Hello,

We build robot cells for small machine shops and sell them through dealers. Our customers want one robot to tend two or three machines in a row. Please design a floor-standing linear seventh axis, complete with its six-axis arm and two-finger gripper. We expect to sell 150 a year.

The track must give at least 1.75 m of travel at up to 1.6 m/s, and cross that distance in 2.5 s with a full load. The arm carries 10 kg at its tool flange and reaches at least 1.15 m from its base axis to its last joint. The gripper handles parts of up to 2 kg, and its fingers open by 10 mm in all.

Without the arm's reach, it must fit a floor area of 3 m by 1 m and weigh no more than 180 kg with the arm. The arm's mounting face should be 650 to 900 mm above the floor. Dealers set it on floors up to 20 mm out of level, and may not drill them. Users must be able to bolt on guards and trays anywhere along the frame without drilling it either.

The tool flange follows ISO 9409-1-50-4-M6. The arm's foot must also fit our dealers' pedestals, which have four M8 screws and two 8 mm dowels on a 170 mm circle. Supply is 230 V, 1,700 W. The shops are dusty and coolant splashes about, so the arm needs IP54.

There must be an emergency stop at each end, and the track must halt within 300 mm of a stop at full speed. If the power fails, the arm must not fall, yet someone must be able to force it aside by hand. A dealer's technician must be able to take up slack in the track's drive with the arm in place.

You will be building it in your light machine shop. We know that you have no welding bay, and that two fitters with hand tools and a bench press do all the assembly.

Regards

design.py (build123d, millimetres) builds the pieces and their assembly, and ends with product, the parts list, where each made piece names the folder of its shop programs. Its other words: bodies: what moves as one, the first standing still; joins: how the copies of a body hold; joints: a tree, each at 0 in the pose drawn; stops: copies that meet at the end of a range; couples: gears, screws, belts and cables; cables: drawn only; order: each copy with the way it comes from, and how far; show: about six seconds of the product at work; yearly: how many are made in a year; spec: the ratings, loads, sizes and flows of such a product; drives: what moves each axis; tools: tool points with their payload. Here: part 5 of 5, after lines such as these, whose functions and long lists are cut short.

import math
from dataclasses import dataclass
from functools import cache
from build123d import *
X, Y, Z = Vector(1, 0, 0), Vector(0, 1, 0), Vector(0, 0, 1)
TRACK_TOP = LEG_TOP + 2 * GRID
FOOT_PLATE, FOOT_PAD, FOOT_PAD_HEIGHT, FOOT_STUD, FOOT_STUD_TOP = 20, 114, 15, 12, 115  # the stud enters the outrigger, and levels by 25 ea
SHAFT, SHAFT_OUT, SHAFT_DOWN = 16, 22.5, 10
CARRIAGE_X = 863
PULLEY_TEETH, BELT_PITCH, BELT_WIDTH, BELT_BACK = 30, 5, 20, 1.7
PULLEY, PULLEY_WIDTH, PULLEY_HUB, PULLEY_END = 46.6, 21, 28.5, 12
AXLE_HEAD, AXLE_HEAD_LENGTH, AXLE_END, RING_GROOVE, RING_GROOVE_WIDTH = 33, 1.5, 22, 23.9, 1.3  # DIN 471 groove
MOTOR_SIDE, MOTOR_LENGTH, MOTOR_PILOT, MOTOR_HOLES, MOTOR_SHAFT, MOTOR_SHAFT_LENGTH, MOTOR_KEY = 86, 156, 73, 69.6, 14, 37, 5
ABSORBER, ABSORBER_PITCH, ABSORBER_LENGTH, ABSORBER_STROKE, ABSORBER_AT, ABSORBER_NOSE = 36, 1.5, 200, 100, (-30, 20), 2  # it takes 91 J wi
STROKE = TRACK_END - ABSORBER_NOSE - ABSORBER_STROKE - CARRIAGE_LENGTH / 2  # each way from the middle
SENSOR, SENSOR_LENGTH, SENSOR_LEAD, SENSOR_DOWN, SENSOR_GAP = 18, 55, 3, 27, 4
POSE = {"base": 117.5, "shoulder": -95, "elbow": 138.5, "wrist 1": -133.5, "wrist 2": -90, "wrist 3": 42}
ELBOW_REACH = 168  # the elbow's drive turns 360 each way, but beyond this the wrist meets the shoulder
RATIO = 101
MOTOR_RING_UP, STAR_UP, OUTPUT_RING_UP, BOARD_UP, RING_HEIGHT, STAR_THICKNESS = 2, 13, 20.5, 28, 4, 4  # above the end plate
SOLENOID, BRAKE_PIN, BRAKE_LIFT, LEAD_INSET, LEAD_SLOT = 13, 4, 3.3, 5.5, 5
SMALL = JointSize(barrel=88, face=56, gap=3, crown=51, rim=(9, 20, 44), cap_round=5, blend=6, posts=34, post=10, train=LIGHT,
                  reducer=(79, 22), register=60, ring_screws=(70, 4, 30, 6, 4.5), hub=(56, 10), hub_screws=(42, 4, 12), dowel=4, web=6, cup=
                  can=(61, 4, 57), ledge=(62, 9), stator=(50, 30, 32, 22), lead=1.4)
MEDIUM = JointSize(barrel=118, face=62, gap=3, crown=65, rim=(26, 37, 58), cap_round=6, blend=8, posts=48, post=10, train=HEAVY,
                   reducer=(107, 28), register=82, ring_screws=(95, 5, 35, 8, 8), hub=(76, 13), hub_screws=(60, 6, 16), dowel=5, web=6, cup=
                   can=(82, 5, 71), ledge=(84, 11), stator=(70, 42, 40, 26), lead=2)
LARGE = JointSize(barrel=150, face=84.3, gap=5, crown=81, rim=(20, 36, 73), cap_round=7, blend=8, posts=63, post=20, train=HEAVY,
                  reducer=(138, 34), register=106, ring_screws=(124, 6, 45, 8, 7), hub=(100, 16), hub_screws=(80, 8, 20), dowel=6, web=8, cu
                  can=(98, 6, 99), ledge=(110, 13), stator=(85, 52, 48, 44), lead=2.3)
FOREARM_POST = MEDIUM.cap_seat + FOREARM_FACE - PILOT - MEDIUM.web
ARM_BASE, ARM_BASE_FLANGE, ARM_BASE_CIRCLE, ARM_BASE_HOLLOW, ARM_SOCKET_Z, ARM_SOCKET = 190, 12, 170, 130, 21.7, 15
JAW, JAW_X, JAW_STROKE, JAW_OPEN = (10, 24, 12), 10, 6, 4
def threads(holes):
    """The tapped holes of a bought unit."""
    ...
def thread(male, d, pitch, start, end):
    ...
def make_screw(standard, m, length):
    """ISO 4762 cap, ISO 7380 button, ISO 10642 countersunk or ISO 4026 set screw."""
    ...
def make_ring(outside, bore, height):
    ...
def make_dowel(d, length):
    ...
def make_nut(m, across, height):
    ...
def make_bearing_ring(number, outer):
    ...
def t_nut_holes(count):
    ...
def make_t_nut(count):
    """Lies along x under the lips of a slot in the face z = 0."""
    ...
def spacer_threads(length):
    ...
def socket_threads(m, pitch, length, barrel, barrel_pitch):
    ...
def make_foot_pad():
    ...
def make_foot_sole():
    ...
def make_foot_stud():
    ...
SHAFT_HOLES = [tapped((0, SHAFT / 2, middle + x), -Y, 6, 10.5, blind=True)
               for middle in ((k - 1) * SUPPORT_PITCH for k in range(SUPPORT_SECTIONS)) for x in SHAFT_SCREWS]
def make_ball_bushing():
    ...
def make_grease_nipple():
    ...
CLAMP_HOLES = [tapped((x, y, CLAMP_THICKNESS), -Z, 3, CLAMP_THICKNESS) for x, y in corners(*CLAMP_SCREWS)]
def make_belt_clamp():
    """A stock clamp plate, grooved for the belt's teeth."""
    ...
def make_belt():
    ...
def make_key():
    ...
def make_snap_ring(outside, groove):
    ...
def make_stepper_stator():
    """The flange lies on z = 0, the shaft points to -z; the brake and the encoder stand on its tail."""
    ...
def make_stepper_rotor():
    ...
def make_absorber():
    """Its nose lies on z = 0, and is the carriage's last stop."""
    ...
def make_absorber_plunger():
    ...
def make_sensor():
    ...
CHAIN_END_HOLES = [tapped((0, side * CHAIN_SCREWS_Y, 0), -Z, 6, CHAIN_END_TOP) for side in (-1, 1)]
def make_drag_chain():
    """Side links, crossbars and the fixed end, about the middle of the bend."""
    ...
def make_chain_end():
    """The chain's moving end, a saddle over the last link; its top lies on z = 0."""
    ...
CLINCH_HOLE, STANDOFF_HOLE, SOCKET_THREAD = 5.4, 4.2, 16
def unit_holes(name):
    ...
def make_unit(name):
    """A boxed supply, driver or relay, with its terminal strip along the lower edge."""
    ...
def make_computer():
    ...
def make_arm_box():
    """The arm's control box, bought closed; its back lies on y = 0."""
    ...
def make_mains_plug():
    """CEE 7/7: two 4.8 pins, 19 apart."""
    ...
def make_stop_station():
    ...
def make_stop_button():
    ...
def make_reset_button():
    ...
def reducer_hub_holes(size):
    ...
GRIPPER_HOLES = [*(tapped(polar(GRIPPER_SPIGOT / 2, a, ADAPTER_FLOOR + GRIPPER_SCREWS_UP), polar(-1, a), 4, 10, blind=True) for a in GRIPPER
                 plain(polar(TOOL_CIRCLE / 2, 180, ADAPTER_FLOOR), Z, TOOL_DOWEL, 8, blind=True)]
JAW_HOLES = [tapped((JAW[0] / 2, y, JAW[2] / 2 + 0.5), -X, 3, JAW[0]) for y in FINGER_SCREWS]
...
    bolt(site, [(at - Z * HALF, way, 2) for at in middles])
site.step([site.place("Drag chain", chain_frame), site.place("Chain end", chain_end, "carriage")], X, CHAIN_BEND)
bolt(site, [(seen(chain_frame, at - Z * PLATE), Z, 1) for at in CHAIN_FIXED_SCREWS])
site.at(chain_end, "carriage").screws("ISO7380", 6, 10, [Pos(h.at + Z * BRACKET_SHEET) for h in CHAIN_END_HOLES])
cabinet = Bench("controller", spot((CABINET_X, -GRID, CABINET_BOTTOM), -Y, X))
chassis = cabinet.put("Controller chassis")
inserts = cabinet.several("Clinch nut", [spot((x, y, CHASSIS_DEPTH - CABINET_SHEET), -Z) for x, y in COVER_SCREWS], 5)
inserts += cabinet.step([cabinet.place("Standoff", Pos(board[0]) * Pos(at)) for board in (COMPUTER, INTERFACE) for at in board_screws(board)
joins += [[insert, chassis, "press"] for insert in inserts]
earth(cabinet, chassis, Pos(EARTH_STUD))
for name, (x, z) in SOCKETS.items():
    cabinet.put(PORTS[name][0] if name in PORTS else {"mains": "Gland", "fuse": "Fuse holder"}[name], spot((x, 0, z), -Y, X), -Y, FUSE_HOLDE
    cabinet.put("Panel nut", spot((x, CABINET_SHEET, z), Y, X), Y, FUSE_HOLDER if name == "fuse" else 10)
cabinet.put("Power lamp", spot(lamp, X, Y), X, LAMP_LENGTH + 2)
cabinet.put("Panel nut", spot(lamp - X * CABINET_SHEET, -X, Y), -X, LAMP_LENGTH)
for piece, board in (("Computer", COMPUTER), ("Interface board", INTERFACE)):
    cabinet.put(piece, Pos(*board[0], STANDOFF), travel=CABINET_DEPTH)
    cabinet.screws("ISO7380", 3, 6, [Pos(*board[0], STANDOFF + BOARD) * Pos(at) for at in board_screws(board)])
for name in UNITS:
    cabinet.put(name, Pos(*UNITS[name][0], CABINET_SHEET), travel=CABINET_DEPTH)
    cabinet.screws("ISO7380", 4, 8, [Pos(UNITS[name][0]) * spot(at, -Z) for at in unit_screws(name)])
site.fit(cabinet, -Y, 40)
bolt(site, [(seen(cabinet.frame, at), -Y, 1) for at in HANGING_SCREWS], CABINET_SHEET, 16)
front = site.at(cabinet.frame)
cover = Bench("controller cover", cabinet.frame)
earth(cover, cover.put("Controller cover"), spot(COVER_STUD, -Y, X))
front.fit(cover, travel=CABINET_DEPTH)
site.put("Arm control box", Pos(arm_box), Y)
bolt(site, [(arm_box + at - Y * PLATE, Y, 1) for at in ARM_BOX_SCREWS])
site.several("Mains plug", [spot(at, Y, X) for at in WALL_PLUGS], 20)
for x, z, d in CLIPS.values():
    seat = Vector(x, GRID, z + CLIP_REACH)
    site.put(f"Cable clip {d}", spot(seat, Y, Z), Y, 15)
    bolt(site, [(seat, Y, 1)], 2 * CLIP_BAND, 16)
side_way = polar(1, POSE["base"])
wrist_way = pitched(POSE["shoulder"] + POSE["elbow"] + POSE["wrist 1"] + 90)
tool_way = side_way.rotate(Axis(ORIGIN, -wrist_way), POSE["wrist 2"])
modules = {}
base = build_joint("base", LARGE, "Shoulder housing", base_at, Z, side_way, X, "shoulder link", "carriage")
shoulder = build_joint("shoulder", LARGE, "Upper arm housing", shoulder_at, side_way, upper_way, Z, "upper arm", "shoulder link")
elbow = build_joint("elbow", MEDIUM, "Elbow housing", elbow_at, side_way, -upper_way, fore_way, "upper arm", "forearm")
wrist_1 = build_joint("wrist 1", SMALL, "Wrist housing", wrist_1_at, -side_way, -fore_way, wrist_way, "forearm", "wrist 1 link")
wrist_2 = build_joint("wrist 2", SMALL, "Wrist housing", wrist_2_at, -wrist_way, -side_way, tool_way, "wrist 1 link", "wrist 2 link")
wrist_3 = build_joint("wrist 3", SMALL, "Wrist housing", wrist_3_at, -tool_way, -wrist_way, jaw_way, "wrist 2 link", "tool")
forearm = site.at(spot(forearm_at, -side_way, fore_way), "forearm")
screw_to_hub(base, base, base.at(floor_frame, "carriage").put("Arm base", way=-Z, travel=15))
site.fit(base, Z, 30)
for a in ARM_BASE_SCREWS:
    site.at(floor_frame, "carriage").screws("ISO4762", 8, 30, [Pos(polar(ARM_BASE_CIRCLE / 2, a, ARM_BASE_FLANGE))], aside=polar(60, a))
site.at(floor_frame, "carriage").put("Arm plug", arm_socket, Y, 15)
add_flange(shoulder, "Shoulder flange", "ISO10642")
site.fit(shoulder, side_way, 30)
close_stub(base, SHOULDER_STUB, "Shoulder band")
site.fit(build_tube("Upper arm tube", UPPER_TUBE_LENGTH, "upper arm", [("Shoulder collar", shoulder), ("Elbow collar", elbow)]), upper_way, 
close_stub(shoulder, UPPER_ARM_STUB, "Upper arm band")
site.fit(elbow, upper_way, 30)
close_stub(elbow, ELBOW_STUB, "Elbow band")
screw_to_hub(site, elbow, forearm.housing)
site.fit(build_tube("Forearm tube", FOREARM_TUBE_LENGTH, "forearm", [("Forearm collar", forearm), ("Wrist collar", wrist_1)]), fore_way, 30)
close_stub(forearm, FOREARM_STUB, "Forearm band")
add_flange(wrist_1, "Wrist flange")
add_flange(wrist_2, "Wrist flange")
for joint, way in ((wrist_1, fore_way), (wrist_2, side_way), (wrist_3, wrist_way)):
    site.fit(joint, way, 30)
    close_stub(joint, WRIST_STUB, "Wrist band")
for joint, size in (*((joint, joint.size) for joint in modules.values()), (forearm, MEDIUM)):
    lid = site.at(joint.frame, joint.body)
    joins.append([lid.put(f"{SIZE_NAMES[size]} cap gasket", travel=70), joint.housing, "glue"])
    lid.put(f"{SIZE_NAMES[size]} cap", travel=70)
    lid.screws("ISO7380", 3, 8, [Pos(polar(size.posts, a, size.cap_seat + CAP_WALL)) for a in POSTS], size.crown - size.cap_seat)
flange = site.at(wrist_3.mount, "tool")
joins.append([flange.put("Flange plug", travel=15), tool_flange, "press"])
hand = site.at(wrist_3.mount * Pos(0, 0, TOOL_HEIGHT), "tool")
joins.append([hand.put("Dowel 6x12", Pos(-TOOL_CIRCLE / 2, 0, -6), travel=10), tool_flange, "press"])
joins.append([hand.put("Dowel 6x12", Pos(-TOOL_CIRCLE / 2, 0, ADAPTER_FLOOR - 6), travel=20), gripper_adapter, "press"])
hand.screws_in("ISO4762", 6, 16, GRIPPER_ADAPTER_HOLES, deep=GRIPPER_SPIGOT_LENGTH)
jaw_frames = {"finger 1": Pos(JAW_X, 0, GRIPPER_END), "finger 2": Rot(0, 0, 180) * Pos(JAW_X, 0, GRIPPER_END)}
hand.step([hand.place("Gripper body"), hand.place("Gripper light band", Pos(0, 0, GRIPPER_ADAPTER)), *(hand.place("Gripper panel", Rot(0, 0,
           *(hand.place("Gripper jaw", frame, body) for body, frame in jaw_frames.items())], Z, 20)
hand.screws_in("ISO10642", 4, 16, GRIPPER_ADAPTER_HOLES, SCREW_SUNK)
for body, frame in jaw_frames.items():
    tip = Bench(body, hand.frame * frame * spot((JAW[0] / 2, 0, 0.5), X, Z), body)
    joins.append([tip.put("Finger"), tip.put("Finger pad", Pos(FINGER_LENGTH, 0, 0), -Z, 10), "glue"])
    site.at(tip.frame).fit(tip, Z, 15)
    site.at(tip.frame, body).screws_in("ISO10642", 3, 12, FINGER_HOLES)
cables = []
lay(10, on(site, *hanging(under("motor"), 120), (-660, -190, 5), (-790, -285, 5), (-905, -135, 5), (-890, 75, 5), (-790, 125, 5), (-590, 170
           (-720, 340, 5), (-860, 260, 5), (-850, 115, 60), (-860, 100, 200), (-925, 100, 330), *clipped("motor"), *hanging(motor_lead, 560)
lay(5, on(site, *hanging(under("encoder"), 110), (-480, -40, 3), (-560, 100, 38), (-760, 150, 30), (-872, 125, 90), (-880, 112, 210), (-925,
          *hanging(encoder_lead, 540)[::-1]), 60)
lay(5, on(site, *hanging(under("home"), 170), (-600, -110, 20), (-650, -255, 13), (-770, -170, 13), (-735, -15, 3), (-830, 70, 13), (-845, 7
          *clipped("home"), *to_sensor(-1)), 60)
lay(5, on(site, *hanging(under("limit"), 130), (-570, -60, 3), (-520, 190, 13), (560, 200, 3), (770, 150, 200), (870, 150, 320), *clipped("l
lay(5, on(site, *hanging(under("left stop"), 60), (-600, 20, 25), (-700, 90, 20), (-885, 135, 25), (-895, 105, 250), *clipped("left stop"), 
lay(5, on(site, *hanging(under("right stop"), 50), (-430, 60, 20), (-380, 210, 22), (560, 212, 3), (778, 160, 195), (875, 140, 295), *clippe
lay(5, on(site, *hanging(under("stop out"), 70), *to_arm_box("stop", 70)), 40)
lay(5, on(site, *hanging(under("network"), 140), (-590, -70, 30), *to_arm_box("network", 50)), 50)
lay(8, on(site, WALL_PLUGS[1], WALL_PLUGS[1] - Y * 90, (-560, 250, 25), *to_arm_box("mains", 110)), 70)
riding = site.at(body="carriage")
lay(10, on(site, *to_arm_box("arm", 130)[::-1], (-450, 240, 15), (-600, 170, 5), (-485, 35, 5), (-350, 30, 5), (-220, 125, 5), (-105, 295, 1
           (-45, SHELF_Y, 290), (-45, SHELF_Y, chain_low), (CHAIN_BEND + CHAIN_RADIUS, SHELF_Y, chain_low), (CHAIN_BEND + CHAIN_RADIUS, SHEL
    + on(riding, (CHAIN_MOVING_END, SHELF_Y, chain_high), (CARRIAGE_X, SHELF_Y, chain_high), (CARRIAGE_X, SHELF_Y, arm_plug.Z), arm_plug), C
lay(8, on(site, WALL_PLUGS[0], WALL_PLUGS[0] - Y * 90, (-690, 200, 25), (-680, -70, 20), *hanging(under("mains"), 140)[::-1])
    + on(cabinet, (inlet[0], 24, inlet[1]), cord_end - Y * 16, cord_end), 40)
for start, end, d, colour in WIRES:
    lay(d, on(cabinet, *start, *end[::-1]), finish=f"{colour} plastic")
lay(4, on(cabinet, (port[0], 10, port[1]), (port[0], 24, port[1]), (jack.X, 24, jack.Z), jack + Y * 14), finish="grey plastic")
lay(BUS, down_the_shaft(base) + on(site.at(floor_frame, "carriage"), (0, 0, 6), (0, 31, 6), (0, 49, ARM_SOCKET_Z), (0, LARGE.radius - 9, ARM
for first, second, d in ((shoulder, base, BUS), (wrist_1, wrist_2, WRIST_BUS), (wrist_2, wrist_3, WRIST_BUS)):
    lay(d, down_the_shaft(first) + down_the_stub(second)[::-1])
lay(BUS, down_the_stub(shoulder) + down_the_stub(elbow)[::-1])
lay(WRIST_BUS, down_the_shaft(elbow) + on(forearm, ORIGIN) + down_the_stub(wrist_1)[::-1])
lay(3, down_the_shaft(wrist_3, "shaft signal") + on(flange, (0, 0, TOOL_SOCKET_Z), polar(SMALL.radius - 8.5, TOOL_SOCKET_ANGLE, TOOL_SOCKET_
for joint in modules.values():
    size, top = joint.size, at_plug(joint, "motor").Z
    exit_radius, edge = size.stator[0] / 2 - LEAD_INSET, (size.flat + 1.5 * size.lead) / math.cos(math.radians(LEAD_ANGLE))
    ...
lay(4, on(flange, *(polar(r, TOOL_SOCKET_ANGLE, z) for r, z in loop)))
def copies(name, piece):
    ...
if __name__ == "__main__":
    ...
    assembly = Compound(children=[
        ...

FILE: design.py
        *copies("Logic supply", make_unit("Logic supply")),  # Logic supply
        *copies("Stepper driver", make_unit("Stepper driver")),  # Stepper driver
        *copies("Safety relay", make_unit("Safety relay")),  # Safety relay
        *copies("Mains terminals", make_unit("Mains terminals")),  # Mains terminals
        *copies("Computer", make_computer()),  # Computer
        *copies("Arm control box", make_arm_box()),  # Arm control box
        *copies("Stop station", make_stop_station()),  # Stop station
        *copies("Stop button", make_stop_button()),  # Stop button
        *copies("Reset button", make_reset_button()),  # Reset button
        *copies("Stepper stator", make_stepper_stator()),  # Stepper stator
        *copies("Stepper rotor", make_stepper_rotor()),  # Stepper rotor
        *copies("Belt", make_belt()),  # Belt
        *copies("Belt clamp", make_belt_clamp()),  # Belt clamp
        *copies("Pulley key", make_key()),  # Pulley key
        *copies("Snap ring", make_snap_ring(PULLEY_HUB, RING_GROOVE)),  # Snap ring
        *copies("Ball bushing", make_ball_bushing()),  # Ball bushing
        *copies("Grease nipple", make_grease_nipple()),  # Grease nipple
        *copies("Shock absorber", make_absorber()),  # Shock absorber
        *copies("Absorber plunger", make_absorber_plunger()),  # Absorber plunger
        *copies("Absorber nut", make_nut(ABSORBER, 46, 8)),  # Absorber nut
        *copies("Sensor", make_sensor()),  # Sensor
        *copies("Sensor nut", make_nut(SENSOR, 24, 4)),  # Sensor nut
        *copies("Drag chain", make_drag_chain()),  # Drag chain
        *copies("Chain end", make_chain_end()),  # Chain end
        *copies("Mains plug", make_mains_plug()),  # Mains plug
        *copies("Earth stud", make_dowel(4, 12)),  # Earth stud
        *copies("Earth nut", make_nut(4, 7, 3.2)),  # Earth nut
        *copies("Earth lock washer", make_ring(8, 4.3, 0.5)),  # Earth lock washer
        *copies("Earth lug", make_ring(9, 4.3, 0.8)),  # Earth lug
        *copies("Foot pad", make_foot_pad()),  # Foot pad
        *copies("Foot sole", make_foot_sole()),  # Foot sole
        *copies("Foot stud", make_foot_stud()),  # Foot stud
        *copies("Foot nut", make_nut(FOOT_STUD, 18, 6)),  # Foot nut
        *copies("T-nut", make_t_nut(1)),  # T-nut
        *copies("Double T-nut", make_t_nut(2)),  # Double T-nut
        *copies("Triple T-nut", make_t_nut(3)),  # Triple T-nut
        *copies("Bearing 6702 inner ring", make_bearing_ring(6702, outer=False)),  # Bearing 6702 inner ring
        *copies("Bearing 6702 outer ring", make_bearing_ring(6702, outer=True)),  # Bearing 6702 outer ring
        *copies("Bearing 6703 inner ring", make_bearing_ring(6703, outer=False)),  # Bearing 6703 inner ring
        *copies("Bearing 6703 outer ring", make_bearing_ring(6703, outer=True)),  # Bearing 6703 outer ring
        *copies("Bearing 6704 inner ring", make_bearing_ring(6704, outer=False)),  # Bearing 6704 inner ring
        *copies("Bearing 6704 outer ring", make_bearing_ring(6704, outer=True)),  # Bearing 6704 outer ring
        *copies("Bearing 6805 inner ring", make_bearing_ring(6805, outer=False)),  # Bearing 6805 inner ring
        *copies("Bearing 6805 outer ring", make_bearing_ring(6805, outer=True)),  # Bearing 6805 outer ring
        *copies("Bearing 6806 inner ring", make_bearing_ring(6806, outer=False)),  # Bearing 6806 inner ring
        *copies("Bearing 6806 outer ring", make_bearing_ring(6806, outer=True)),  # Bearing 6806 outer ring
        *copies("Button screw M3x5", make_screw("ISO7380", 3, 5)),  # Button screw M3x5
        *copies("Button screw M3x6", make_screw("ISO7380", 3, 6)),  # Button screw M3x6
        *copies("Button screw M3x8", make_screw("ISO7380", 3, 8)),  # Button screw M3x8
        *copies("Button screw M4x8", make_screw("ISO7380", 4, 8)),  # Button screw M4x8
        *copies("Button screw M6x10", make_screw("ISO7380", 6, 10)),  # Button screw M6x10
        *copies("Button screw M6x12", make_screw("ISO7380", 6, 12)),  # Button screw M6x12
        *copies("Button screw M6x16", make_screw("ISO7380", 6, 16)),  # Button screw M6x16
        *copies("Button screw M8x10", make_screw("ISO7380", 8, 10)),  # Button screw M8x10
        *copies("Button screw M8x16", make_screw("ISO7380", 8, 16)),  # Button screw M8x16
        *copies("Button screw M8x20", make_screw("ISO7380", 8, 20)),  # Button screw M8x20
        *copies("Button screw M8x22", make_screw("ISO7380", 8, 22)),  # Button screw M8x22
        *copies("Cap screw M3x12", make_screw("ISO4762", 3, 12)),  # Cap screw M3x12
        *copies("Cap screw M3x14", make_screw("ISO4762", 3, 14)),  # Cap screw M3x14
        *copies("Cap screw M3x20", make_screw("ISO4762", 3, 20)),  # Cap screw M3x20
        *copies("Cap screw M4x12", make_screw("ISO4762", 4, 12)),  # Cap screw M4x12
        *copies("Cap screw M4x30", make_screw("ISO4762", 4, 30)),  # Cap screw M4x30
        *copies("Cap screw M5x14", make_screw("ISO4762", 5, 14)),  # Cap screw M5x14
        *copies("Cap screw M5x35", make_screw("ISO4762", 5, 35)),  # Cap screw M5x35
        *copies("Cap screw M6x16", make_screw("ISO4762", 6, 16)),  # Cap screw M6x16
        *copies("Cap screw M6x18", make_screw("ISO4762", 6, 18)),  # Cap screw M6x18
        *copies("Cap screw M6x20", make_screw("ISO4762", 6, 20)),  # Cap screw M6x20
        *copies("Cap screw M6x45", make_screw("ISO4762", 6, 45)),  # Cap screw M6x45
        *copies("Cap screw M8x12", make_screw("ISO4762", 8, 12)),  # Cap screw M8x12
        *copies("Cap screw M8x20", make_screw("ISO4762", 8, 20)),  # Cap screw M8x20
        *copies("Cap screw M8x30", make_screw("ISO4762", 8, 30)),  # Cap screw M8x30
        *copies("Cap screw M8x35", make_screw("ISO4762", 8, 35)),  # Cap screw M8x35
        *copies("Countersunk screw M3x10", make_screw("ISO10642", 3, 10)),  # Countersunk screw M3x10
        *copies("Countersunk screw M3x12", make_screw("ISO10642", 3, 12)),  # Countersunk screw M3x12
        *copies("Countersunk screw M4x12", make_screw("ISO10642", 4, 12)),  # Countersunk screw M4x12
        *copies("Countersunk screw M4x16", make_screw("ISO10642", 4, 16)),  # Countersunk screw M4x16
        *copies("Countersunk screw M8x20", make_screw("ISO10642", 8, 20)),  # Countersunk screw M8x20
        *copies("Countersunk screw M8x25", make_screw("ISO10642", 8, 25)),  # Countersunk screw M8x25
        *copies("Dowel 4x8", make_dowel(4, 8)),  # Dowel 4x8
        *copies("Dowel 5x10", make_dowel(5, 10)),  # Dowel 5x10
        *copies("Dowel 6x12", make_dowel(6, 12)),  # Dowel 6x12
        *copies("Dowel 8x28", make_dowel(8, 28)),  # Dowel 8x28
        *copies("Set screw M3x12", make_screw("ISO4026", 3, 12)),  # Set screw M3x12
        *copies("Set screw M5x6", make_screw("ISO4026", 5, 6)),  # Set screw M5x6
        *copies("Set screw M5x25", make_screw("ISO4026", 5, 25)),  # Set screw M5x25
    ])

# Rated and peak N m, and degrees a second: the motor's torque times 101, less a fifth for the reducer
RATINGS = {LARGE: (280, 330, 120), MEDIUM: (120, 150, 180), SMALL: (40, 56, 180)}
joints = [{"name": "track", "type": "slide", "on": "frame", "moves": "carriage", "at": [CARRIAGE_X, 0, TRACK_TOP - SHAFT_DOWN], "axis": [1, 0, 0],
           "range": [-STROKE - CARRIAGE_X, STROKE - CARRIAGE_X]},
          *({"name": body, "type": "hinge", "on": "frame", "moves": body, "at": listed(frame.position), "axis": [0, 1, 0]} for body, frame in block_frames.items())]
couples = [{"follows": "drive pulley", "drive": "track", "between": ["Pulley-1", "Belt anchor-1"], "belt": "Belt-1", "ratio": 360 / (PULLEY_TEETH * BELT_PITCH)},
           {"follows": "idler pulley", "drive": "drive pulley", "between": ["Pulley-2", "Pulley-1"], "belt": "Belt-1"}]
# The stepper holds 12 N m, 500 N, and gives 9 N m when it runs slowly; its thrust falls to about 100 N, 160 W, at full speed, and its encoder keeps the position
drives = [{"joint": "track", "by": ["Stepper stator-1", "Stepper rotor-1"], "rated": 300, "peak": 375, "speed": 1600, "brake": True}]
stops = []
for at, (name, (nose, unit)) in zip(joints[0]["range"], absorbers.items()):
    # The track's range ends on the plunger, which only an overrun drives in; its own spring brings it out again
    joints.append({"name": name, "type": "slide", "on": "frame", "moves": name, "at": listed(nose.position), "axis": listed(aimed(nose, Z)), "range": [0, ABSORBER_STROKE], "holds_by": unit})
    stops += [{"joint": "track", "at": at, "between": ["Carriage plate-1", unit[1]]}, *({"joint": name, "at": end, "between": unit} for end in (0, ABSORBER_STROKE))]

for name, joint in modules.items():
    carried = name in ("base", "shoulder")  # these two housings ride on their own output
    fixed, moving = (joint.output_body, joint.body) if carried else (joint.body, joint.output_body)
    axis = {"base": Z, "wrist 2": -wrist_way, "wrist 3": -tool_way}.get(name, -side_way)
    reach, (rated, peak, speed) = ELBOW_REACH if name == "elbow" else 360, RATINGS[joint.size]
    line = {"type": "hinge", "at": listed(joint.frame.position), "axis": listed(axis)}
    joints += [{"name": name, "on": fixed, "moves": moving, "range": [-reach - POSE[name], reach - POSE[name]], **line},
               {"name": f"{name} rotor", "on": joint.body, "moves": f"{name} rotor", **line},
               {"name": f"{name} clutch", "on": f"{name} rotor", "moves": f"{name} star wheel", "holds_by": joint.clutch, **line},
               {"name": f"{name} brake", "type": "slide", "on": joint.body, "moves": f"{name} brake pin", "at": listed((joint.inner * joint.brake_at).position),
                "axis": listed(aimed(joint.inner, Z)), "range": [0, BRAKE_LIFT], "holds_by": joint.brake}]
    stops += [{"joint": f"{name} brake", "at": at, "between": joint.brake} for at in (0, BRAKE_LIFT)]
    couples.append({"follows": f"{name} rotor", "drive": name, "ratio": RATIO if carried else -RATIO, "between": [joint.generator, joint.hub], "unit": True})
    drives.append({"joint": name, "by": [joint.stator, joint.rotor], "rated": rated, "peak": peak, "speed": speed, "brake": True})
for k, (body, frame) in enumerate(jaw_frames.items()):
    joints.append({"name": body, "type": "slide", "on": "tool", "moves": body, "at": listed((hand.frame * frame).position), "axis": listed(aimed(hand.frame * frame, X)),
                   "range": [-JAW_OPEN, JAW_STROKE - JAW_OPEN]})
    drives.append({"joint": body, "by": ["Gripper body-1", f"Gripper jaw-{k + 1}"], "rated": 70, "peak": 70, "speed": 30})
stops += [{"joint": body, "at": at, "between": [f"Gripper jaw-{k + 1}", "Gripper body-1"]} for k, body in enumerate(jaw_frames) for at in (-JAW_OPEN, JAW_STROKE - JAW_OPEN)]


def grip(travel):
    return {body: travel for body in jaw_frames}


def made(folder, material, finish):
    return {"folder": folder, "material": material, "finish": finish}


def bought(name, finish, **more):
    return {"bought": name, "finish": finish, **more}


def panel_socket(coding):
    return bought(f"M12 panel socket, {coding}", "nickel", grams=18, threads=socket_threads(SOCKET_THREAD, 1.5, 10, 12, 1))


def cable_plug(coding, finish="black plastic"):
    return bought(f"M12 cable plug, {coding}", finish, grams=20, threads=[thread(False, 12, 1, 3, 11)])


FRAME_BLUE, PLATE_BLUE, CABINET_BLUE, JOINT_GREY, CAP_BLUE = "#1f4660 paint", "#27345a paint", "#2c4a72 paint", "#77757b paint", "#b4d2e8 plastic"
EXTRUDED, WROUGHT, SHEET, CAST = "aluminium 6063-T6", "aluminium 6061-T6", "aluminium 5052-H32", "aluminium A356"

product = {
    "name": "Seventh-axis range extender with a 10 kg six-axis arm",
    "yearly": 150,
    "pieces": {
        "Outrigger": made("outrigger", EXTRUDED, FRAME_BLUE),
        "Lower beam": made("lower_beam", EXTRUDED, FRAME_BLUE),
        "Leg": made("leg", EXTRUDED, FRAME_BLUE),
        "Track beam": made("track_beam", EXTRUDED, FRAME_BLUE),
        "Shelf": made("shelf", EXTRUDED, FRAME_BLUE),
        "Shelf arm": made("shelf_arm", EXTRUDED, FRAME_BLUE),
        "Upright": made("upright", EXTRUDED, FRAME_BLUE),
        "Sill": made("sill", EXTRUDED, FRAME_BLUE),
        "Shaft support": made("shaft_support", EXTRUDED, FRAME_BLUE),
        "Joining plate": made("joining_plate", WROUGHT, PLATE_BLUE),
        "Chain guide": made("chain_guide", WROUGHT, PLATE_BLUE),
        "Carriage plate": made("carriage_plate", WROUGHT, PLATE_BLUE),
        "Adapter plate": made("adapter_plate", WROUGHT, PLATE_BLUE),
        "Riser": made("riser", WROUGHT, PLATE_BLUE),
        "End block": made("end_block", WROUGHT, PLATE_BLUE),
        "Motor plate": made("motor_plate", WROUGHT, PLATE_BLUE),
        "End stop": made("end_stop", WROUGHT, PLATE_BLUE),
        "Gusset": made("gusset", "aluminium A380", PLATE_BLUE),
        "Small gusset": made("small_gusset", "aluminium A380", PLATE_BLUE),
        "Foot plate": made("foot_plate", WROUGHT, "black paint"),
        "Bushing housing": made("bushing_housing", WROUGHT, "black paint"),
        "Outrigger cap": made("outrigger_cap", "PA6", "#34363f plastic"),
        "Shelf arm cap": made("shelf_arm_cap", "PA6", "#34363f plastic"),
        "Guide shaft": bought("predrilled linear shaft 16 h6 x 2295, 60 HRC, M6 radial holes", "blackened steel", material="steel", threads=threads(SHAFT_HOLES)),
        "Belt anchor": made("belt_anchor", WROUGHT, "aluminium"),
        "Pulley": made("pulley", WROUGHT, "aluminium"),
        "Pulley flange": made("pulley_flange", SHEET, "aluminium"),
        "Pulley shaft": made("pulley_shaft", "steel C45", "steel"),
        "Bearing cover": made("bearing_cover", SHEET, "black paint"),
        "Pulley cover": made("pulley_cover", SHEET, "black paint"),
        "Chain bracket": made("chain_bracket", SHEET, "black paint"),
        "Sensor bracket": made("sensor_bracket", SHEET, "black paint"),
        "Sensor flag": made("sensor_flag", "steel DC01", "black paint"),
        "Controller chassis": made("controller_chassis", SHEET, "#1b2433 paint"),
        "Controller cover": made("controller_cover", SHEET, CABINET_BLUE),
        "Interface board": made("interface_board", "FR4", "green plastic"),
        "Shoulder housing": made("shoulder_housing", CAST, JOINT_GREY),
        "Upper arm housing": made("upper_arm_housing", CAST, JOINT_GREY),
        "Elbow housing": made("elbow_housing", CAST, JOINT_GREY),
        "Forearm housing": made("forearm_housing", CAST, JOINT_GREY),
        "Wrist housing": made("wrist_housing", CAST, JOINT_GREY),
        "Arm base": made("arm_base", WROUGHT, "aluminium"),
        "Tool flange": made("tool_flange", WROUGHT, "aluminium"),
        "Shoulder flange": made("shoulder_flange", WROUGHT, "aluminium"),
        "Wrist flange": made("wrist_flange", WROUGHT, "aluminium"),
        "Shoulder collar": made("shoulder_collar", WROUGHT, "aluminium"),
        "Elbow collar": made("elbow_collar", WROUGHT, "aluminium"),
        "Forearm collar": made("forearm_collar", WROUGHT, "aluminium"),
        "Wrist collar": made("wrist_collar", WROUGHT, "aluminium"),
        "Upper arm tube": made("upper_arm_tube", WROUGHT, "aluminium"),
        "Forearm tube": made("forearm_tube", WROUGHT, "aluminium"),
        "Finger": made("finger", WROUGHT, "aluminium"),
        "Gripper adapter": made("gripper_adapter", WROUGHT, PLATE_BLUE),
        "Small cap": made("small_cap", "ABS", CAP_BLUE),
        "Small motor can": made("small_motor_can", WROUGHT, "aluminium"),
        "Small end plate": made("small_end_plate", WROUGHT, "aluminium"),
        "Small rotor shaft": made("small_rotor_shaft", "alloy steel 42CrMo4", "steel"),
        "Small cable tube": made("small_cable_tube", "stainless steel 304", "stainless steel"),
        "Small drive board": made("small_drive_board", "FR4", "green plastic"),
        "Small reducer ring": bought("strain wave reducer size 17, 101:1, with cross-roller bearing", "steel", material="steel", grams=330),
        "Small reducer output": bought("strain wave reducer size 17, 101:1, with cross-roller bearing", "steel", material="steel", grams=200, threads=threads(reducer_hub_holes(SMALL))),
        "Small wave generator": bought("strain wave reducer size 17, 101:1, with cross-roller bearing", "steel", material="steel", grams=50),
        "Small stator": bought("frameless servo motor 50 x 18, 48 V 3 A, 0.5 N m rated, 0.75 N m peak", "copper", material="steel", grams=170),
        "Small magnet rotor": bought("frameless servo motor 50 x 18, 48 V 3 A, 0.5 N m rated, 0.75 N m peak", "blackened steel", material="steel", grams=36),
        "Small joint seal": bought("face lip seal 79", "black rubber", material="rubber NBR"),
        "Small cap gasket": bought("self-adhesive foam strip 4 x 1.5", "#55545a foam", material="foam"),
        "Small cap spacer": bought("hexagon spacer M3 x 10", "brass", material="brass", threads=spacer_threads(SMALL.post)),
        "Small clutch spring": bought("wave spring washer 24 x 29, 3.5 free, 90 N at 2", "steel", material="spring steel", grams=1),
        "Medium cap": made("medium_cap", "ABS", CAP_BLUE),
        "Medium motor can": made("medium_motor_can", WROUGHT, "aluminium"),
        "Medium end plate": made("medium_end_plate", WROUGHT, "aluminium"),
        "Medium rotor shaft": made("medium_rotor_shaft", "alloy steel 42CrMo4", "steel"),
        "Medium cable tube": made("medium_cable_tube", "stainless steel 304", "stainless steel"),
        "Medium drive board": made("medium_drive_board", "FR4", "green plastic"),
        "Medium reducer ring": bought("high-torque strain wave reducer size 25, 101:1, with cross-roller bearing", "steel", material="steel", grams=800),
        "Medium reducer output": bought("high-torque strain wave reducer size 25, 101:1, with cross-roller bearing", "steel", material="steel", grams=550, threads=threads(reducer_hub_holes(MEDIUM))),
        "Medium wave generator": bought("high-torque strain wave reducer size 25, 101:1, with cross-roller bearing", "steel", material="steel", grams=160),
        "Medium stator": bought("frameless servo motor 70 x 22, 48 V 9 A, 1.5 N m rated, 1.9 N m peak", "copper", material="steel", grams=400),
        "Medium magnet rotor": bought("frameless servo motor 70 x 22, 48 V 9 A, 1.5 N m rated, 1.9 N m peak", "blackened steel", material="steel", grams=140),
        "Medium joint seal": bought("face lip seal 107", "black rubber", material="rubber NBR"),
        "Medium cap gasket": bought("self-adhesive foam strip 4 x 1.5", "#55545a foam", material="foam"),
        "Medium cap spacer": bought("hexagon spacer M3 x 10", "brass", material="brass", threads=spacer_threads(MEDIUM.post)),
        "Medium clutch spring": bought("wave spring washer 28 x 38, 3.5 free, 170 N at 2", "steel", material="spring steel", grams=3),
        "Large cap": made("large_cap", "ABS", CAP_BLUE),
        "Large motor can": made("large_motor_can", WROUGHT, "aluminium"),
        "Large end plate": made("large_end_plate", WROUGHT, "aluminium"),
        "Large rotor shaft": made("large_rotor_shaft", "alloy steel 42CrMo4", "steel"),
        "Large cable tube": made("large_cable_tube", "stainless steel 304", "stainless steel"),
        "Large drive board": made("large_drive_board", "FR4", "green plastic"),
        "Large reducer ring": bought("high-torque strain wave reducer size 32, 101:1, with cross-roller bearing", "steel", material="steel", grams=1750),
        "Large reducer output": bought("high-torque strain wave reducer size 32, 101:1, with cross-roller bearing", "steel", material="steel", grams=1150, threads=threads(reducer_hub_holes(LARGE))),
        "Large wave generator": bought("high-torque strain wave reducer size 32, 101:1, with cross-roller bearing", "steel", material="steel", grams=300),
        "Large stator": bought("frameless servo motor 85 x 40, 48 V 14 A, 3.5 N m rated, 4.1 N m peak", "copper", material="steel", grams=950),
        "Large magnet rotor": bought("frameless servo motor 85 x 40, 48 V 14 A, 3.5 N m rated, 4.1 N m peak", "blackened steel", material="steel", grams=380),
        "Large joint seal": bought("face lip seal 138", "black rubber", material="rubber NBR"),
        "Large cap gasket": bought("self-adhesive foam strip 4 x 1.5", "#55545a foam", material="foam"),
        "Large cap spacer": bought("hexagon spacer M3 x 20", "brass", material="brass", threads=spacer_threads(LARGE.post)),
        "Large clutch spring": bought("wave spring washer 28 x 38, 3.5 free, 360 N at 2", "steel", material="spring steel", grams=5),
        "Board spacer": bought("hexagon spacer M3 x 28", "brass", material="brass", threads=spacer_threads(BOARD_UP)),
        "Long cap spacer": bought("hexagon spacer M3 x 110", "aluminium", material="aluminium", threads=spacer_threads(FOREARM_POST)),
        "Small star wheel": made("small_star_wheel", "stainless steel 304", "stainless steel"),
        "Small clutch hub": made("small_clutch_hub", "steel C45", "steel"),
        "Small pressure plate": made("small_pressure_plate", "stainless steel 304", "stainless steel"),
        "Small friction washer": bought("friction washer 24 x 34 x 1, friction 0.35", "#5a4632 plastic", material="phenolic laminate"),
        "Small clutch ring": bought("retaining ring without lugs 24 x 1.2", "blackened steel", material="spring steel", flexible=True),
        "Small inner seal": bought("V-ring seal for a shaft of 15", "black rubber", material="rubber NBR"),
        "Small motor encoder ring": bought("incremental encoder magnet ring 28", "blackened steel", grams=6),
        "Small output encoder ring": bought("absolute encoder magnet ring 28", "blackened steel", grams=8),
        "Small output encoder head": bought("absolute magnetic encoder read head 3.3 V for ring 28", "black plastic", grams=5),
        "Large star wheel": made("large_star_wheel", "stainless steel 304", "stainless steel"),
        "Large clutch hub": made("large_clutch_hub", "steel C45", "steel"),
        "Large pressure plate": made("large_pressure_plate", "stainless steel 304", "stainless steel"),
        "Large friction washer": bought("friction washer 28 x 42 x 1, friction 0.35", "#5a4632 plastic", material="phenolic laminate"),
        "Large clutch ring": bought("retaining ring without lugs 28 x 1.2", "blackened steel", material="spring steel", flexible=True),
        "Large inner seal": bought("V-ring seal for a shaft of 17", "black rubber", material="rubber NBR"),
        "Large motor encoder ring": bought("incremental encoder magnet ring 34", "blackened steel", grams=8),
        "Large output encoder ring": bought("absolute encoder magnet ring 34", "blackened steel", grams=11),
        "Large output encoder head": bought("absolute magnetic encoder read head 3.3 V for ring 34", "black plastic", grams=5),
        "Motor encoder head": bought("incremental magnetic encoder read head 3.3 V", "black plastic", grams=3),
        "Brake solenoid": bought("brake pin solenoid 48 V 2 W, spring engaged", "zinc steel", grams=10, threads=[thread(True, 4, 0.7, 0, -5)]),
        "Brake pin": bought("brake pin solenoid 48 V 2 W, spring engaged", "steel", grams=2),
        "Small lead grommet": bought("slit rubber sleeve grommet 7 x 8", "black rubber", material="rubber EPDM"),
        "Small bus bush": bought("rubber grommet for a hole of 21", "black rubber", material="rubber EPDM"),
        "Large lead grommet": bought("slit rubber sleeve grommet 9 x 10", "black rubber", material="rubber EPDM"),
        "Large bus bush": bought("rubber grommet for a hole of 23", "black rubber", material="rubber EPDM"),
        "Flange plug": bought("rubber blanking plug 27", "black rubber", material="rubber EPDM"),
        "Cable clip 5": bought("P-clip for a cable of 5, 25 wide, M8", "blackened steel", material="steel"),
        "Cable clip 10": bought("P-clip for a cable of 10, 25 wide, M8", "blackened steel", material="steel"),
        "Fuse holder": bought("panel fuse holder 250 V with a fuse 5 x 20, T 4 A", "black plastic", grams=10, threads=[thread(True, SOCKET_THREAD, 1.5, 0, -10)]),
        "Power lamp": bought("panel LED lamp M16, 24 V 20 mA", "white plastic", grams=6, threads=[thread(True, SOCKET_THREAD, 1.5, 0, -10)]),
        "Shoulder band": bought("flat rubber band 146", "#77757b rubber", material="rubber EPDM"),
        "Upper arm band": bought("flat rubber band 126", "#77757b rubber", material="rubber EPDM"),
        "Elbow band": bought("flat rubber band 114", "#77757b rubber", material="rubber EPDM"),
        "Forearm band": bought("flat rubber band 104", "#77757b rubber", material="rubber EPDM"),
        "Wrist band": bought("flat rubber band 84", "#77757b rubber", material="rubber EPDM"),
        "Shoulder collar ring": bought("square-section sealing ring 114", "black rubber", material="rubber NBR"),
        "Elbow collar ring": bought("square-section sealing ring 104", "black rubber", material="rubber NBR"),
        "Forearm collar ring": bought("square-section sealing ring 94", "black rubber", material="rubber NBR"),
        "Wrist collar ring": bought("square-section sealing ring 74", "black rubber", material="rubber NBR"),
        "Gripper body": bought("parallel gripper with servo motor, 48 V 0.3 A, 140 N, 6 mm a jaw", PLATE_BLUE, material="aluminium", grams=480, threads=threads(GRIPPER_HOLES)),
        "Gripper light band": bought("parallel gripper with servo motor, 48 V 0.3 A, 140 N, 6 mm a jaw", "#8f9cb8 plastic", grams=12),
        "Gripper panel": bought("parallel gripper with servo motor, 48 V 0.3 A, 140 N, 6 mm a jaw", "white plastic", grams=6),
        "Gripper jaw": bought("parallel gripper with servo motor, 48 V 0.3 A, 140 N, 6 mm a jaw", "aluminium", grams=25, threads=threads(JAW_HOLES)),
        "Finger pad": bought("rubber gripping pad 14 x 9 x 9", "black rubber", material="rubber NBR"),
        "Tool socket": bought("M8 panel socket, 4 poles, 60 V 2 A", "nickel", grams=5, threads=socket_threads(8, 1, 8, 8, 1)),
        "Tool plug": bought("M8 keyed cable plug, 4 poles", "black plastic", grams=5, threads=[thread(False, 8, 1, 3, 11)]),
        "Arm socket": bought("M15 keyed power and bus socket, 63 V 28 A on two pins a pole", "nickel", grams=15, threads=socket_threads(12, 1, 9, ARM_SOCKET, 1)),
        "Panel socket": panel_socket("A-coded, 4 poles"),
        "Network socket": panel_socket("D-coded, Ethernet"),
        "Motor socket": panel_socket("T-coded, 63 V 12 A"),
        "Encoder socket": panel_socket("A-coded, 12 poles"),
        "Stop socket": panel_socket("B-coded, 5 poles"),
        "Link socket": panel_socket("C-coded, 4 poles"),
        "Plug": cable_plug("A-coded, 4 poles"),
        "Network plug": cable_plug("D-coded, Ethernet"),
        "Encoder plug": cable_plug("A-coded, 12 poles"),
        "Link plug": cable_plug("C-coded, 4 poles"),
        "Arm plug": bought("M15 keyed power and bus plug, 63 V 28 A on two pins a pole", "black plastic", grams=20, threads=[thread(False, ARM_SOCKET, 1, 3, 11)]),
        "Motor plug": cable_plug("T-coded, 63 V 12 A", "#d9b05a plastic"),
        "Yellow plug": cable_plug("B-coded, 5 poles", "#d8b83c plastic"),
        "Gland": bought("GLAND M16", "black plastic"),
        "Panel nut": bought("lock nut M16 x 1.5", "nickel", grams=5, threads=[thread(False, SOCKET_THREAD, 1.5, 0, 4)]),
        "Clinch nut": bought("CLINCH M4", "zinc steel"),
        "Standoff": bought("STANDOFF M3x10", "zinc steel"),
        "Motor supply": bought("enclosed power supply 230 V to 48 V 7.3 A 350 W", "aluminium", grams=760, threads=threads(unit_holes("Motor supply"))),
        "Logic supply": bought("enclosed power supply 230 V to 24 V 2 A and 5 V 4 A, 68 W, with fuse", "aluminium", grams=230, threads=threads(unit_holes("Logic supply"))),
        "Stepper driver": bought("closed-loop stepper driver 80 V 7.2 A with brake output", "black paint", grams=570, threads=threads(unit_holes("Stepper driver"))),
        "Safety relay": bought("two-channel safety relay 24 V with monitored reset, four contacts 230 V 6 A", "yellow plastic", grams=300, threads=threads(unit_holes("Safety relay"))),
        "Mains terminals": bought("covered terminal block, 3 poles, 250 V 16 A", "grey plastic", grams=30, threads=threads(unit_holes("Mains terminals"))),
        "Computer": bought("single-board computer 5 V 5 W with Ethernet", "black plastic", grams=40),
        "Arm control box": bought("arm control box 230 V to 48 V 25 A, with safety inputs", "#6b6a70 paint", grams=9000),
        "Stop station": bought("emergency stop station 24 V, two normally closed contacts, with reset button", "yellow plastic", grams=150),
        "Stop button": bought("emergency stop station 24 V, two normally closed contacts, with reset button", "red plastic", grams=30),
        "Reset button": bought("emergency stop station 24 V, two normally closed contacts, with reset button", "blue plastic", grams=15),
        "Stepper stator": bought("stepper motor NEMA 34 x 156, 48 V 6 A, 12 N m, with encoder and power-off brake 24 V 20 W 8 N m", "black paint", material="steel", grams=4900),
        "Stepper rotor": bought("stepper motor NEMA 34 x 156, 48 V 6 A, 12 N m, with encoder and power-off brake 24 V 20 W 8 N m", "steel", material="steel", grams=1800),
        "Belt": bought("timing belt 5M x 20, steel cords", "black rubber", material="rubber CR", grams=480),
        "Belt clamp": bought("timing belt clamp plate 5M x 20", "zinc steel", material="steel", threads=threads(CLAMP_HOLES)),
        "Pulley key": bought("parallel key DIN 6885 A 6 x 6 x 18", "steel", material="steel"),
        "Snap ring": bought("retaining ring DIN 471 25 x 1.2", "blackened steel", material="spring steel", flexible=True),
        "Ball bushing": bought("open self-aligning linear ball bushing 16 x 26 x 36 with wipers, 1250 N, 1000 N sideways", "black plastic", material="steel", grams=45),
        "Grease nipple": bought("grease nipple DIN 71412 M6", "zinc steel", material="steel", threads=[thread(True, 6, 1, 0, -5)]),
        "Shock absorber": bought("hydraulic shock absorber M36 x 1.5, 100 stroke, 150 J, with return spring", "blackened steel", material="steel", grams=1000, threads=[thread(True, ABSORBER, ABSORBER_PITCH, 0, ABSORBER_LENGTH - 10)]),
        "Absorber plunger": bought("hydraulic shock absorber M36 x 1.5, 100 stroke, 150 J, with return spring", "steel", material="steel", grams=60),
        "Absorber nut": bought("lock nut M36 x 1.5", "blackened steel", material="steel", threads=[thread(False, ABSORBER, ABSORBER_PITCH, 0, 8)]),
        "Sensor": bought("inductive sensor M18 x 1, 24 V PNP, 8 mm on all metals", "nickel", grams=60, threads=[thread(True, SENSOR, 1, 0, SENSOR_LENGTH - 10)]),
        "Sensor nut": bought("thin nut M18 x 1", "nickel", grams=8, threads=[thread(False, SENSOR, 1, 0, 4)]),
        "Drag chain": bought("drag chain 35 x 80, pitch 45, radius 90, with end brackets", "black plastic", material="PA6-GF30", grams=1250),
        "Chain end": bought("drag chain 35 x 80, pitch 45, radius 90, with end brackets", "black plastic", material="PA6-GF30", grams=50, threads=threads(CHAIN_END_HOLES)),
        "Mains plug": bought("earthed mains plug 230 V 16 A", "black plastic", grams=40),
        "Earth stud": bought("STUD M4x12", "zinc steel"),
        "Earth nut": bought("ISO4032 M4", "zinc steel"),
        "Earth lock washer": bought("toothed lock washer DIN 6798 A 4.3", "zinc steel", material="spring steel"),
        "Earth lug": bought("ring terminal M4, 1.5 mm2", "brass", material="brass"),
        "Foot pad": bought("levelling foot M12, 114 pad with rubber sole", "black plastic", material="PA6-GF30", grams=150),
        "Foot sole": bought("levelling foot M12, 114 pad with rubber sole", "black rubber", material="rubber NBR"),
        "Foot stud": bought("levelling foot M12, 114 pad with rubber sole", "zinc steel", material="steel", grams=70, threads=[thread(True, FOOT_STUD, 1.75, FOOT_PAD_HEIGHT + 13, FOOT_STUD_TOP)]),
        "Foot nut": bought("ISO4035 M12", "zinc steel"),
        "T-nut": bought("T-slot nut 1 x M8", "zinc steel", material="steel", threads=threads(t_nut_holes(1))),
        "Double T-nut": bought("T-slot nut 2 x M8", "zinc steel", material="steel", threads=threads(t_nut_holes(2))),
        "Triple T-nut": bought("T-slot nut 3 x M8", "zinc steel", material="steel", threads=threads(t_nut_holes(3))),
        "Bearing 6702 inner ring": bought("ball bearing 6702-ZZ 15 x 21 x 4", "steel", material="steel"),
        "Bearing 6702 outer ring": bought("ball bearing 6702-ZZ 15 x 21 x 4", "steel", material="steel"),
        "Bearing 6703 inner ring": bought("ball bearing 6703-ZZ 17 x 23 x 4", "steel", material="steel"),
        "Bearing 6703 outer ring": bought("ball bearing 6703-ZZ 17 x 23 x 4", "steel", material="steel"),
        "Bearing 6704 inner ring": bought("ball bearing 6704-2RS 20 x 27 x 4", "steel", material="steel"),
        "Bearing 6704 outer ring": bought("ball bearing 6704-2RS 20 x 27 x 4", "steel", material="steel"),
        "Bearing 6805 inner ring": bought("ball bearing 6805-2RS 25 x 37 x 7", "steel", material="steel"),
        "Bearing 6805 outer ring": bought("ball bearing 6805-2RS 25 x 37 x 7", "steel", material="steel"),
        "Bearing 6806 inner ring": bought("ball bearing 6806-2RS 30 x 42 x 7", "steel", material="steel"),
        "Bearing 6806 outer ring": bought("ball bearing 6806-2RS 30 x 42 x 7", "steel", material="steel"),
        "Button screw M3x5": bought("ISO7380 M3x5", "zinc steel"),
        "Button screw M3x6": bought("ISO7380 M3x6", "zinc steel"),
        "Button screw M3x8": bought("ISO7380 M3x8", "zinc steel"),
        "Button screw M4x8": bought("ISO7380 M4x8", "zinc steel"),
        "Button screw M6x10": bought("ISO7380 M6x10", "zinc steel"),
        "Button screw M6x12": bought("ISO7380 M6x12", "zinc steel"),
        "Button screw M6x16": bought("ISO7380 M6x16", "zinc steel"),
        "Button screw M8x10": bought("ISO7380 M8x10", "blackened steel"),
        "Button screw M8x16": bought("ISO7380 M8x16", "blackened steel"),
        "Button screw M8x20": bought("ISO7380 M8x20", "blackened steel"),
        "Button screw M8x22": bought("ISO7380 M8x22", "blackened steel"),
        "Cap screw M3x12": bought("ISO4762 M3x12", "zinc steel"),
        "Cap screw M3x14": bought("ISO4762 M3x14", "zinc steel"),
        "Cap screw M3x20": bought("ISO4762 M3x20", "zinc steel"),
        "Cap screw M4x12": bought("ISO4762 M4x12", "zinc steel"),
        "Cap screw M4x30": bought("ISO4762 M4x30", "zinc steel"),
        "Cap screw M5x14": bought("ISO4762 M5x14", "zinc steel"),
        "Cap screw M5x35": bought("ISO4762 M5x35", "zinc steel"),
        "Cap screw M6x16": bought("ISO4762 M6x16", "zinc steel"),
        "Cap screw M6x18": bought("ISO4762 M6x18", "zinc steel"),
        "Cap screw M6x20": bought("ISO4762 M6x20", "zinc steel"),
        "Cap screw M6x45": bought("ISO4762 M6x45", "zinc steel"),
        "Cap screw M8x12": bought("ISO4762 M8x12", "blackened steel"),
        "Cap screw M8x20": bought("ISO4762 M8x20", "blackened steel"),
        "Cap screw M8x30": bought("ISO4762 M8x30", "zinc steel"),
        "Cap screw M8x35": bought("ISO4762 M8x35", "blackened steel"),
        "Countersunk screw M3x10": bought("ISO10642 M3x10", "zinc steel"),
        "Countersunk screw M3x12": bought("ISO10642 M3x12", "zinc steel"),
        "Countersunk screw M4x12": bought("ISO10642 M4x12", "zinc steel"),
        "Countersunk screw M4x16": bought("ISO10642 M4x16", "zinc steel"),
        "Countersunk screw M8x20": bought("ISO10642 M8x20", "blackened steel"),
        "Countersunk screw M8x25": bought("ISO10642 M8x25", "blackened steel"),
        "Dowel 4x8": bought("ISO2338 4x8", "steel"),
        "Dowel 5x10": bought("ISO2338 5x10", "steel"),
        "Dowel 6x12": bought("ISO2338 6x12", "steel"),
        "Dowel 8x28": bought("ISO2338 8x28", "steel"),
        "Set screw M3x12": bought("ISO4026 M3x12", "zinc steel"),
        "Set screw M5x6": bought("ISO4026 M5x6", "zinc steel"),
        "Set screw M5x25": bought("ISO4026 M5x25", "zinc steel"),
    },
    "bodies": bodies,
    "joins": joins,
    "joints": joints,
    "stops": stops,
    "couples": couples,
    "drives": drives,
    "tools": [{"on": "Tool flange-1", "at": listed(hand.frame.position), "payload_kg": 10}],

    # Supply rails
    #   230 V, 8 A: two mains cords, one to the arm's box and one to the track's controller, with a 4 A fuse in its live core and chassis and cover earthed
    #   48 V, 7.3 A: motor supply, whose mains pass the safety relay's contacts, to the stepper driver
    #   24 V, 2 A: logic supply, to the power lamp, the safety relay, the interface board and its sensors, and through the relay and the driver's brake output to the track's brake, 0.8 A
    #   5 V, 4 A: logic supply, to the computer
    #   48 V, 25 A: the arm's box, through the arm cable and the bus from board to board. A large joint at its rated torque and speed draws 17 A, and the box is set to slow a move that would ask more than 20
    #     as far as the elbow the bus has two pairs of 1.5 mm2 and two XT30 plugs, 30 A; beyond it one of each, 15 A, for the three wrists' 13.8 A peak
    #     the last board feeds the tool socket and the gripper, 0.3 A, through a 1 A fuse
    # Track: stepper, 6 A, from the stepper driver by the motor cable; its encoder and brake by the encoder cable; home and limit sensors to the interface board's two inputs
    # Each arm joint: motor (16.5, 11.5 or 4.5 A peak, on leads of 1.5, 1 and 0.5 mm2 and plugs whose two pins to a pole bear 17, 13 and 6 A), brake solenoid, motor encoder and output encoder,
    #   each by its own lead to the joint's drive board
    # Stop buttons: both in series, on two channels, to the safety relay, which stays open until a reset button is pressed. It cuts the motor supply and the track's brake,
    #   whose 335 N stop the carriage within 240, and by the stop link the arm's supply: the pins fall in and the clutches slip to rest. A mains failure does the same
    "cables": cables,
    "order": order,
    "show": [
        {"move": {"base": 55, "shoulder": 38, "elbow": -28, "wrist 1": -10, "wrist 3": 50, **grip(2)}, "seconds": 1.3},
        {"move": grip(-3), "seconds": 0.3},
        {"move": {"shoulder": 5, "elbow": -40, "wrist 1": 35, "wrist 2": 45, "track": -500}, "seconds": 1},
        {"move": {"track": -1400, "base": 90, "shoulder": 42, "elbow": -38, "wrist 1": -4, "wrist 2": 0, "wrist 3": -40}, "seconds": 1.4},
        {"move": grip(2), "seconds": 0.3},
        {"move": {"track": 0, **dict.fromkeys(POSE, 0), **grip(0)}, "seconds": 1.9},
    ],
    "spec": {
        "grams": 153000,  # an estimate: the arm's 28.9 kg, and about 124 kg for frame, drive, cabinets and gripper
        "volts": 230,
        "watts": 1700,
        "mates": [["Motor plate-1", f"holes {MOTOR_HOLES}"], ["Tool flange-1", "PCD 50"], ["Arm base-1", "PCD 170"]],
    },
}
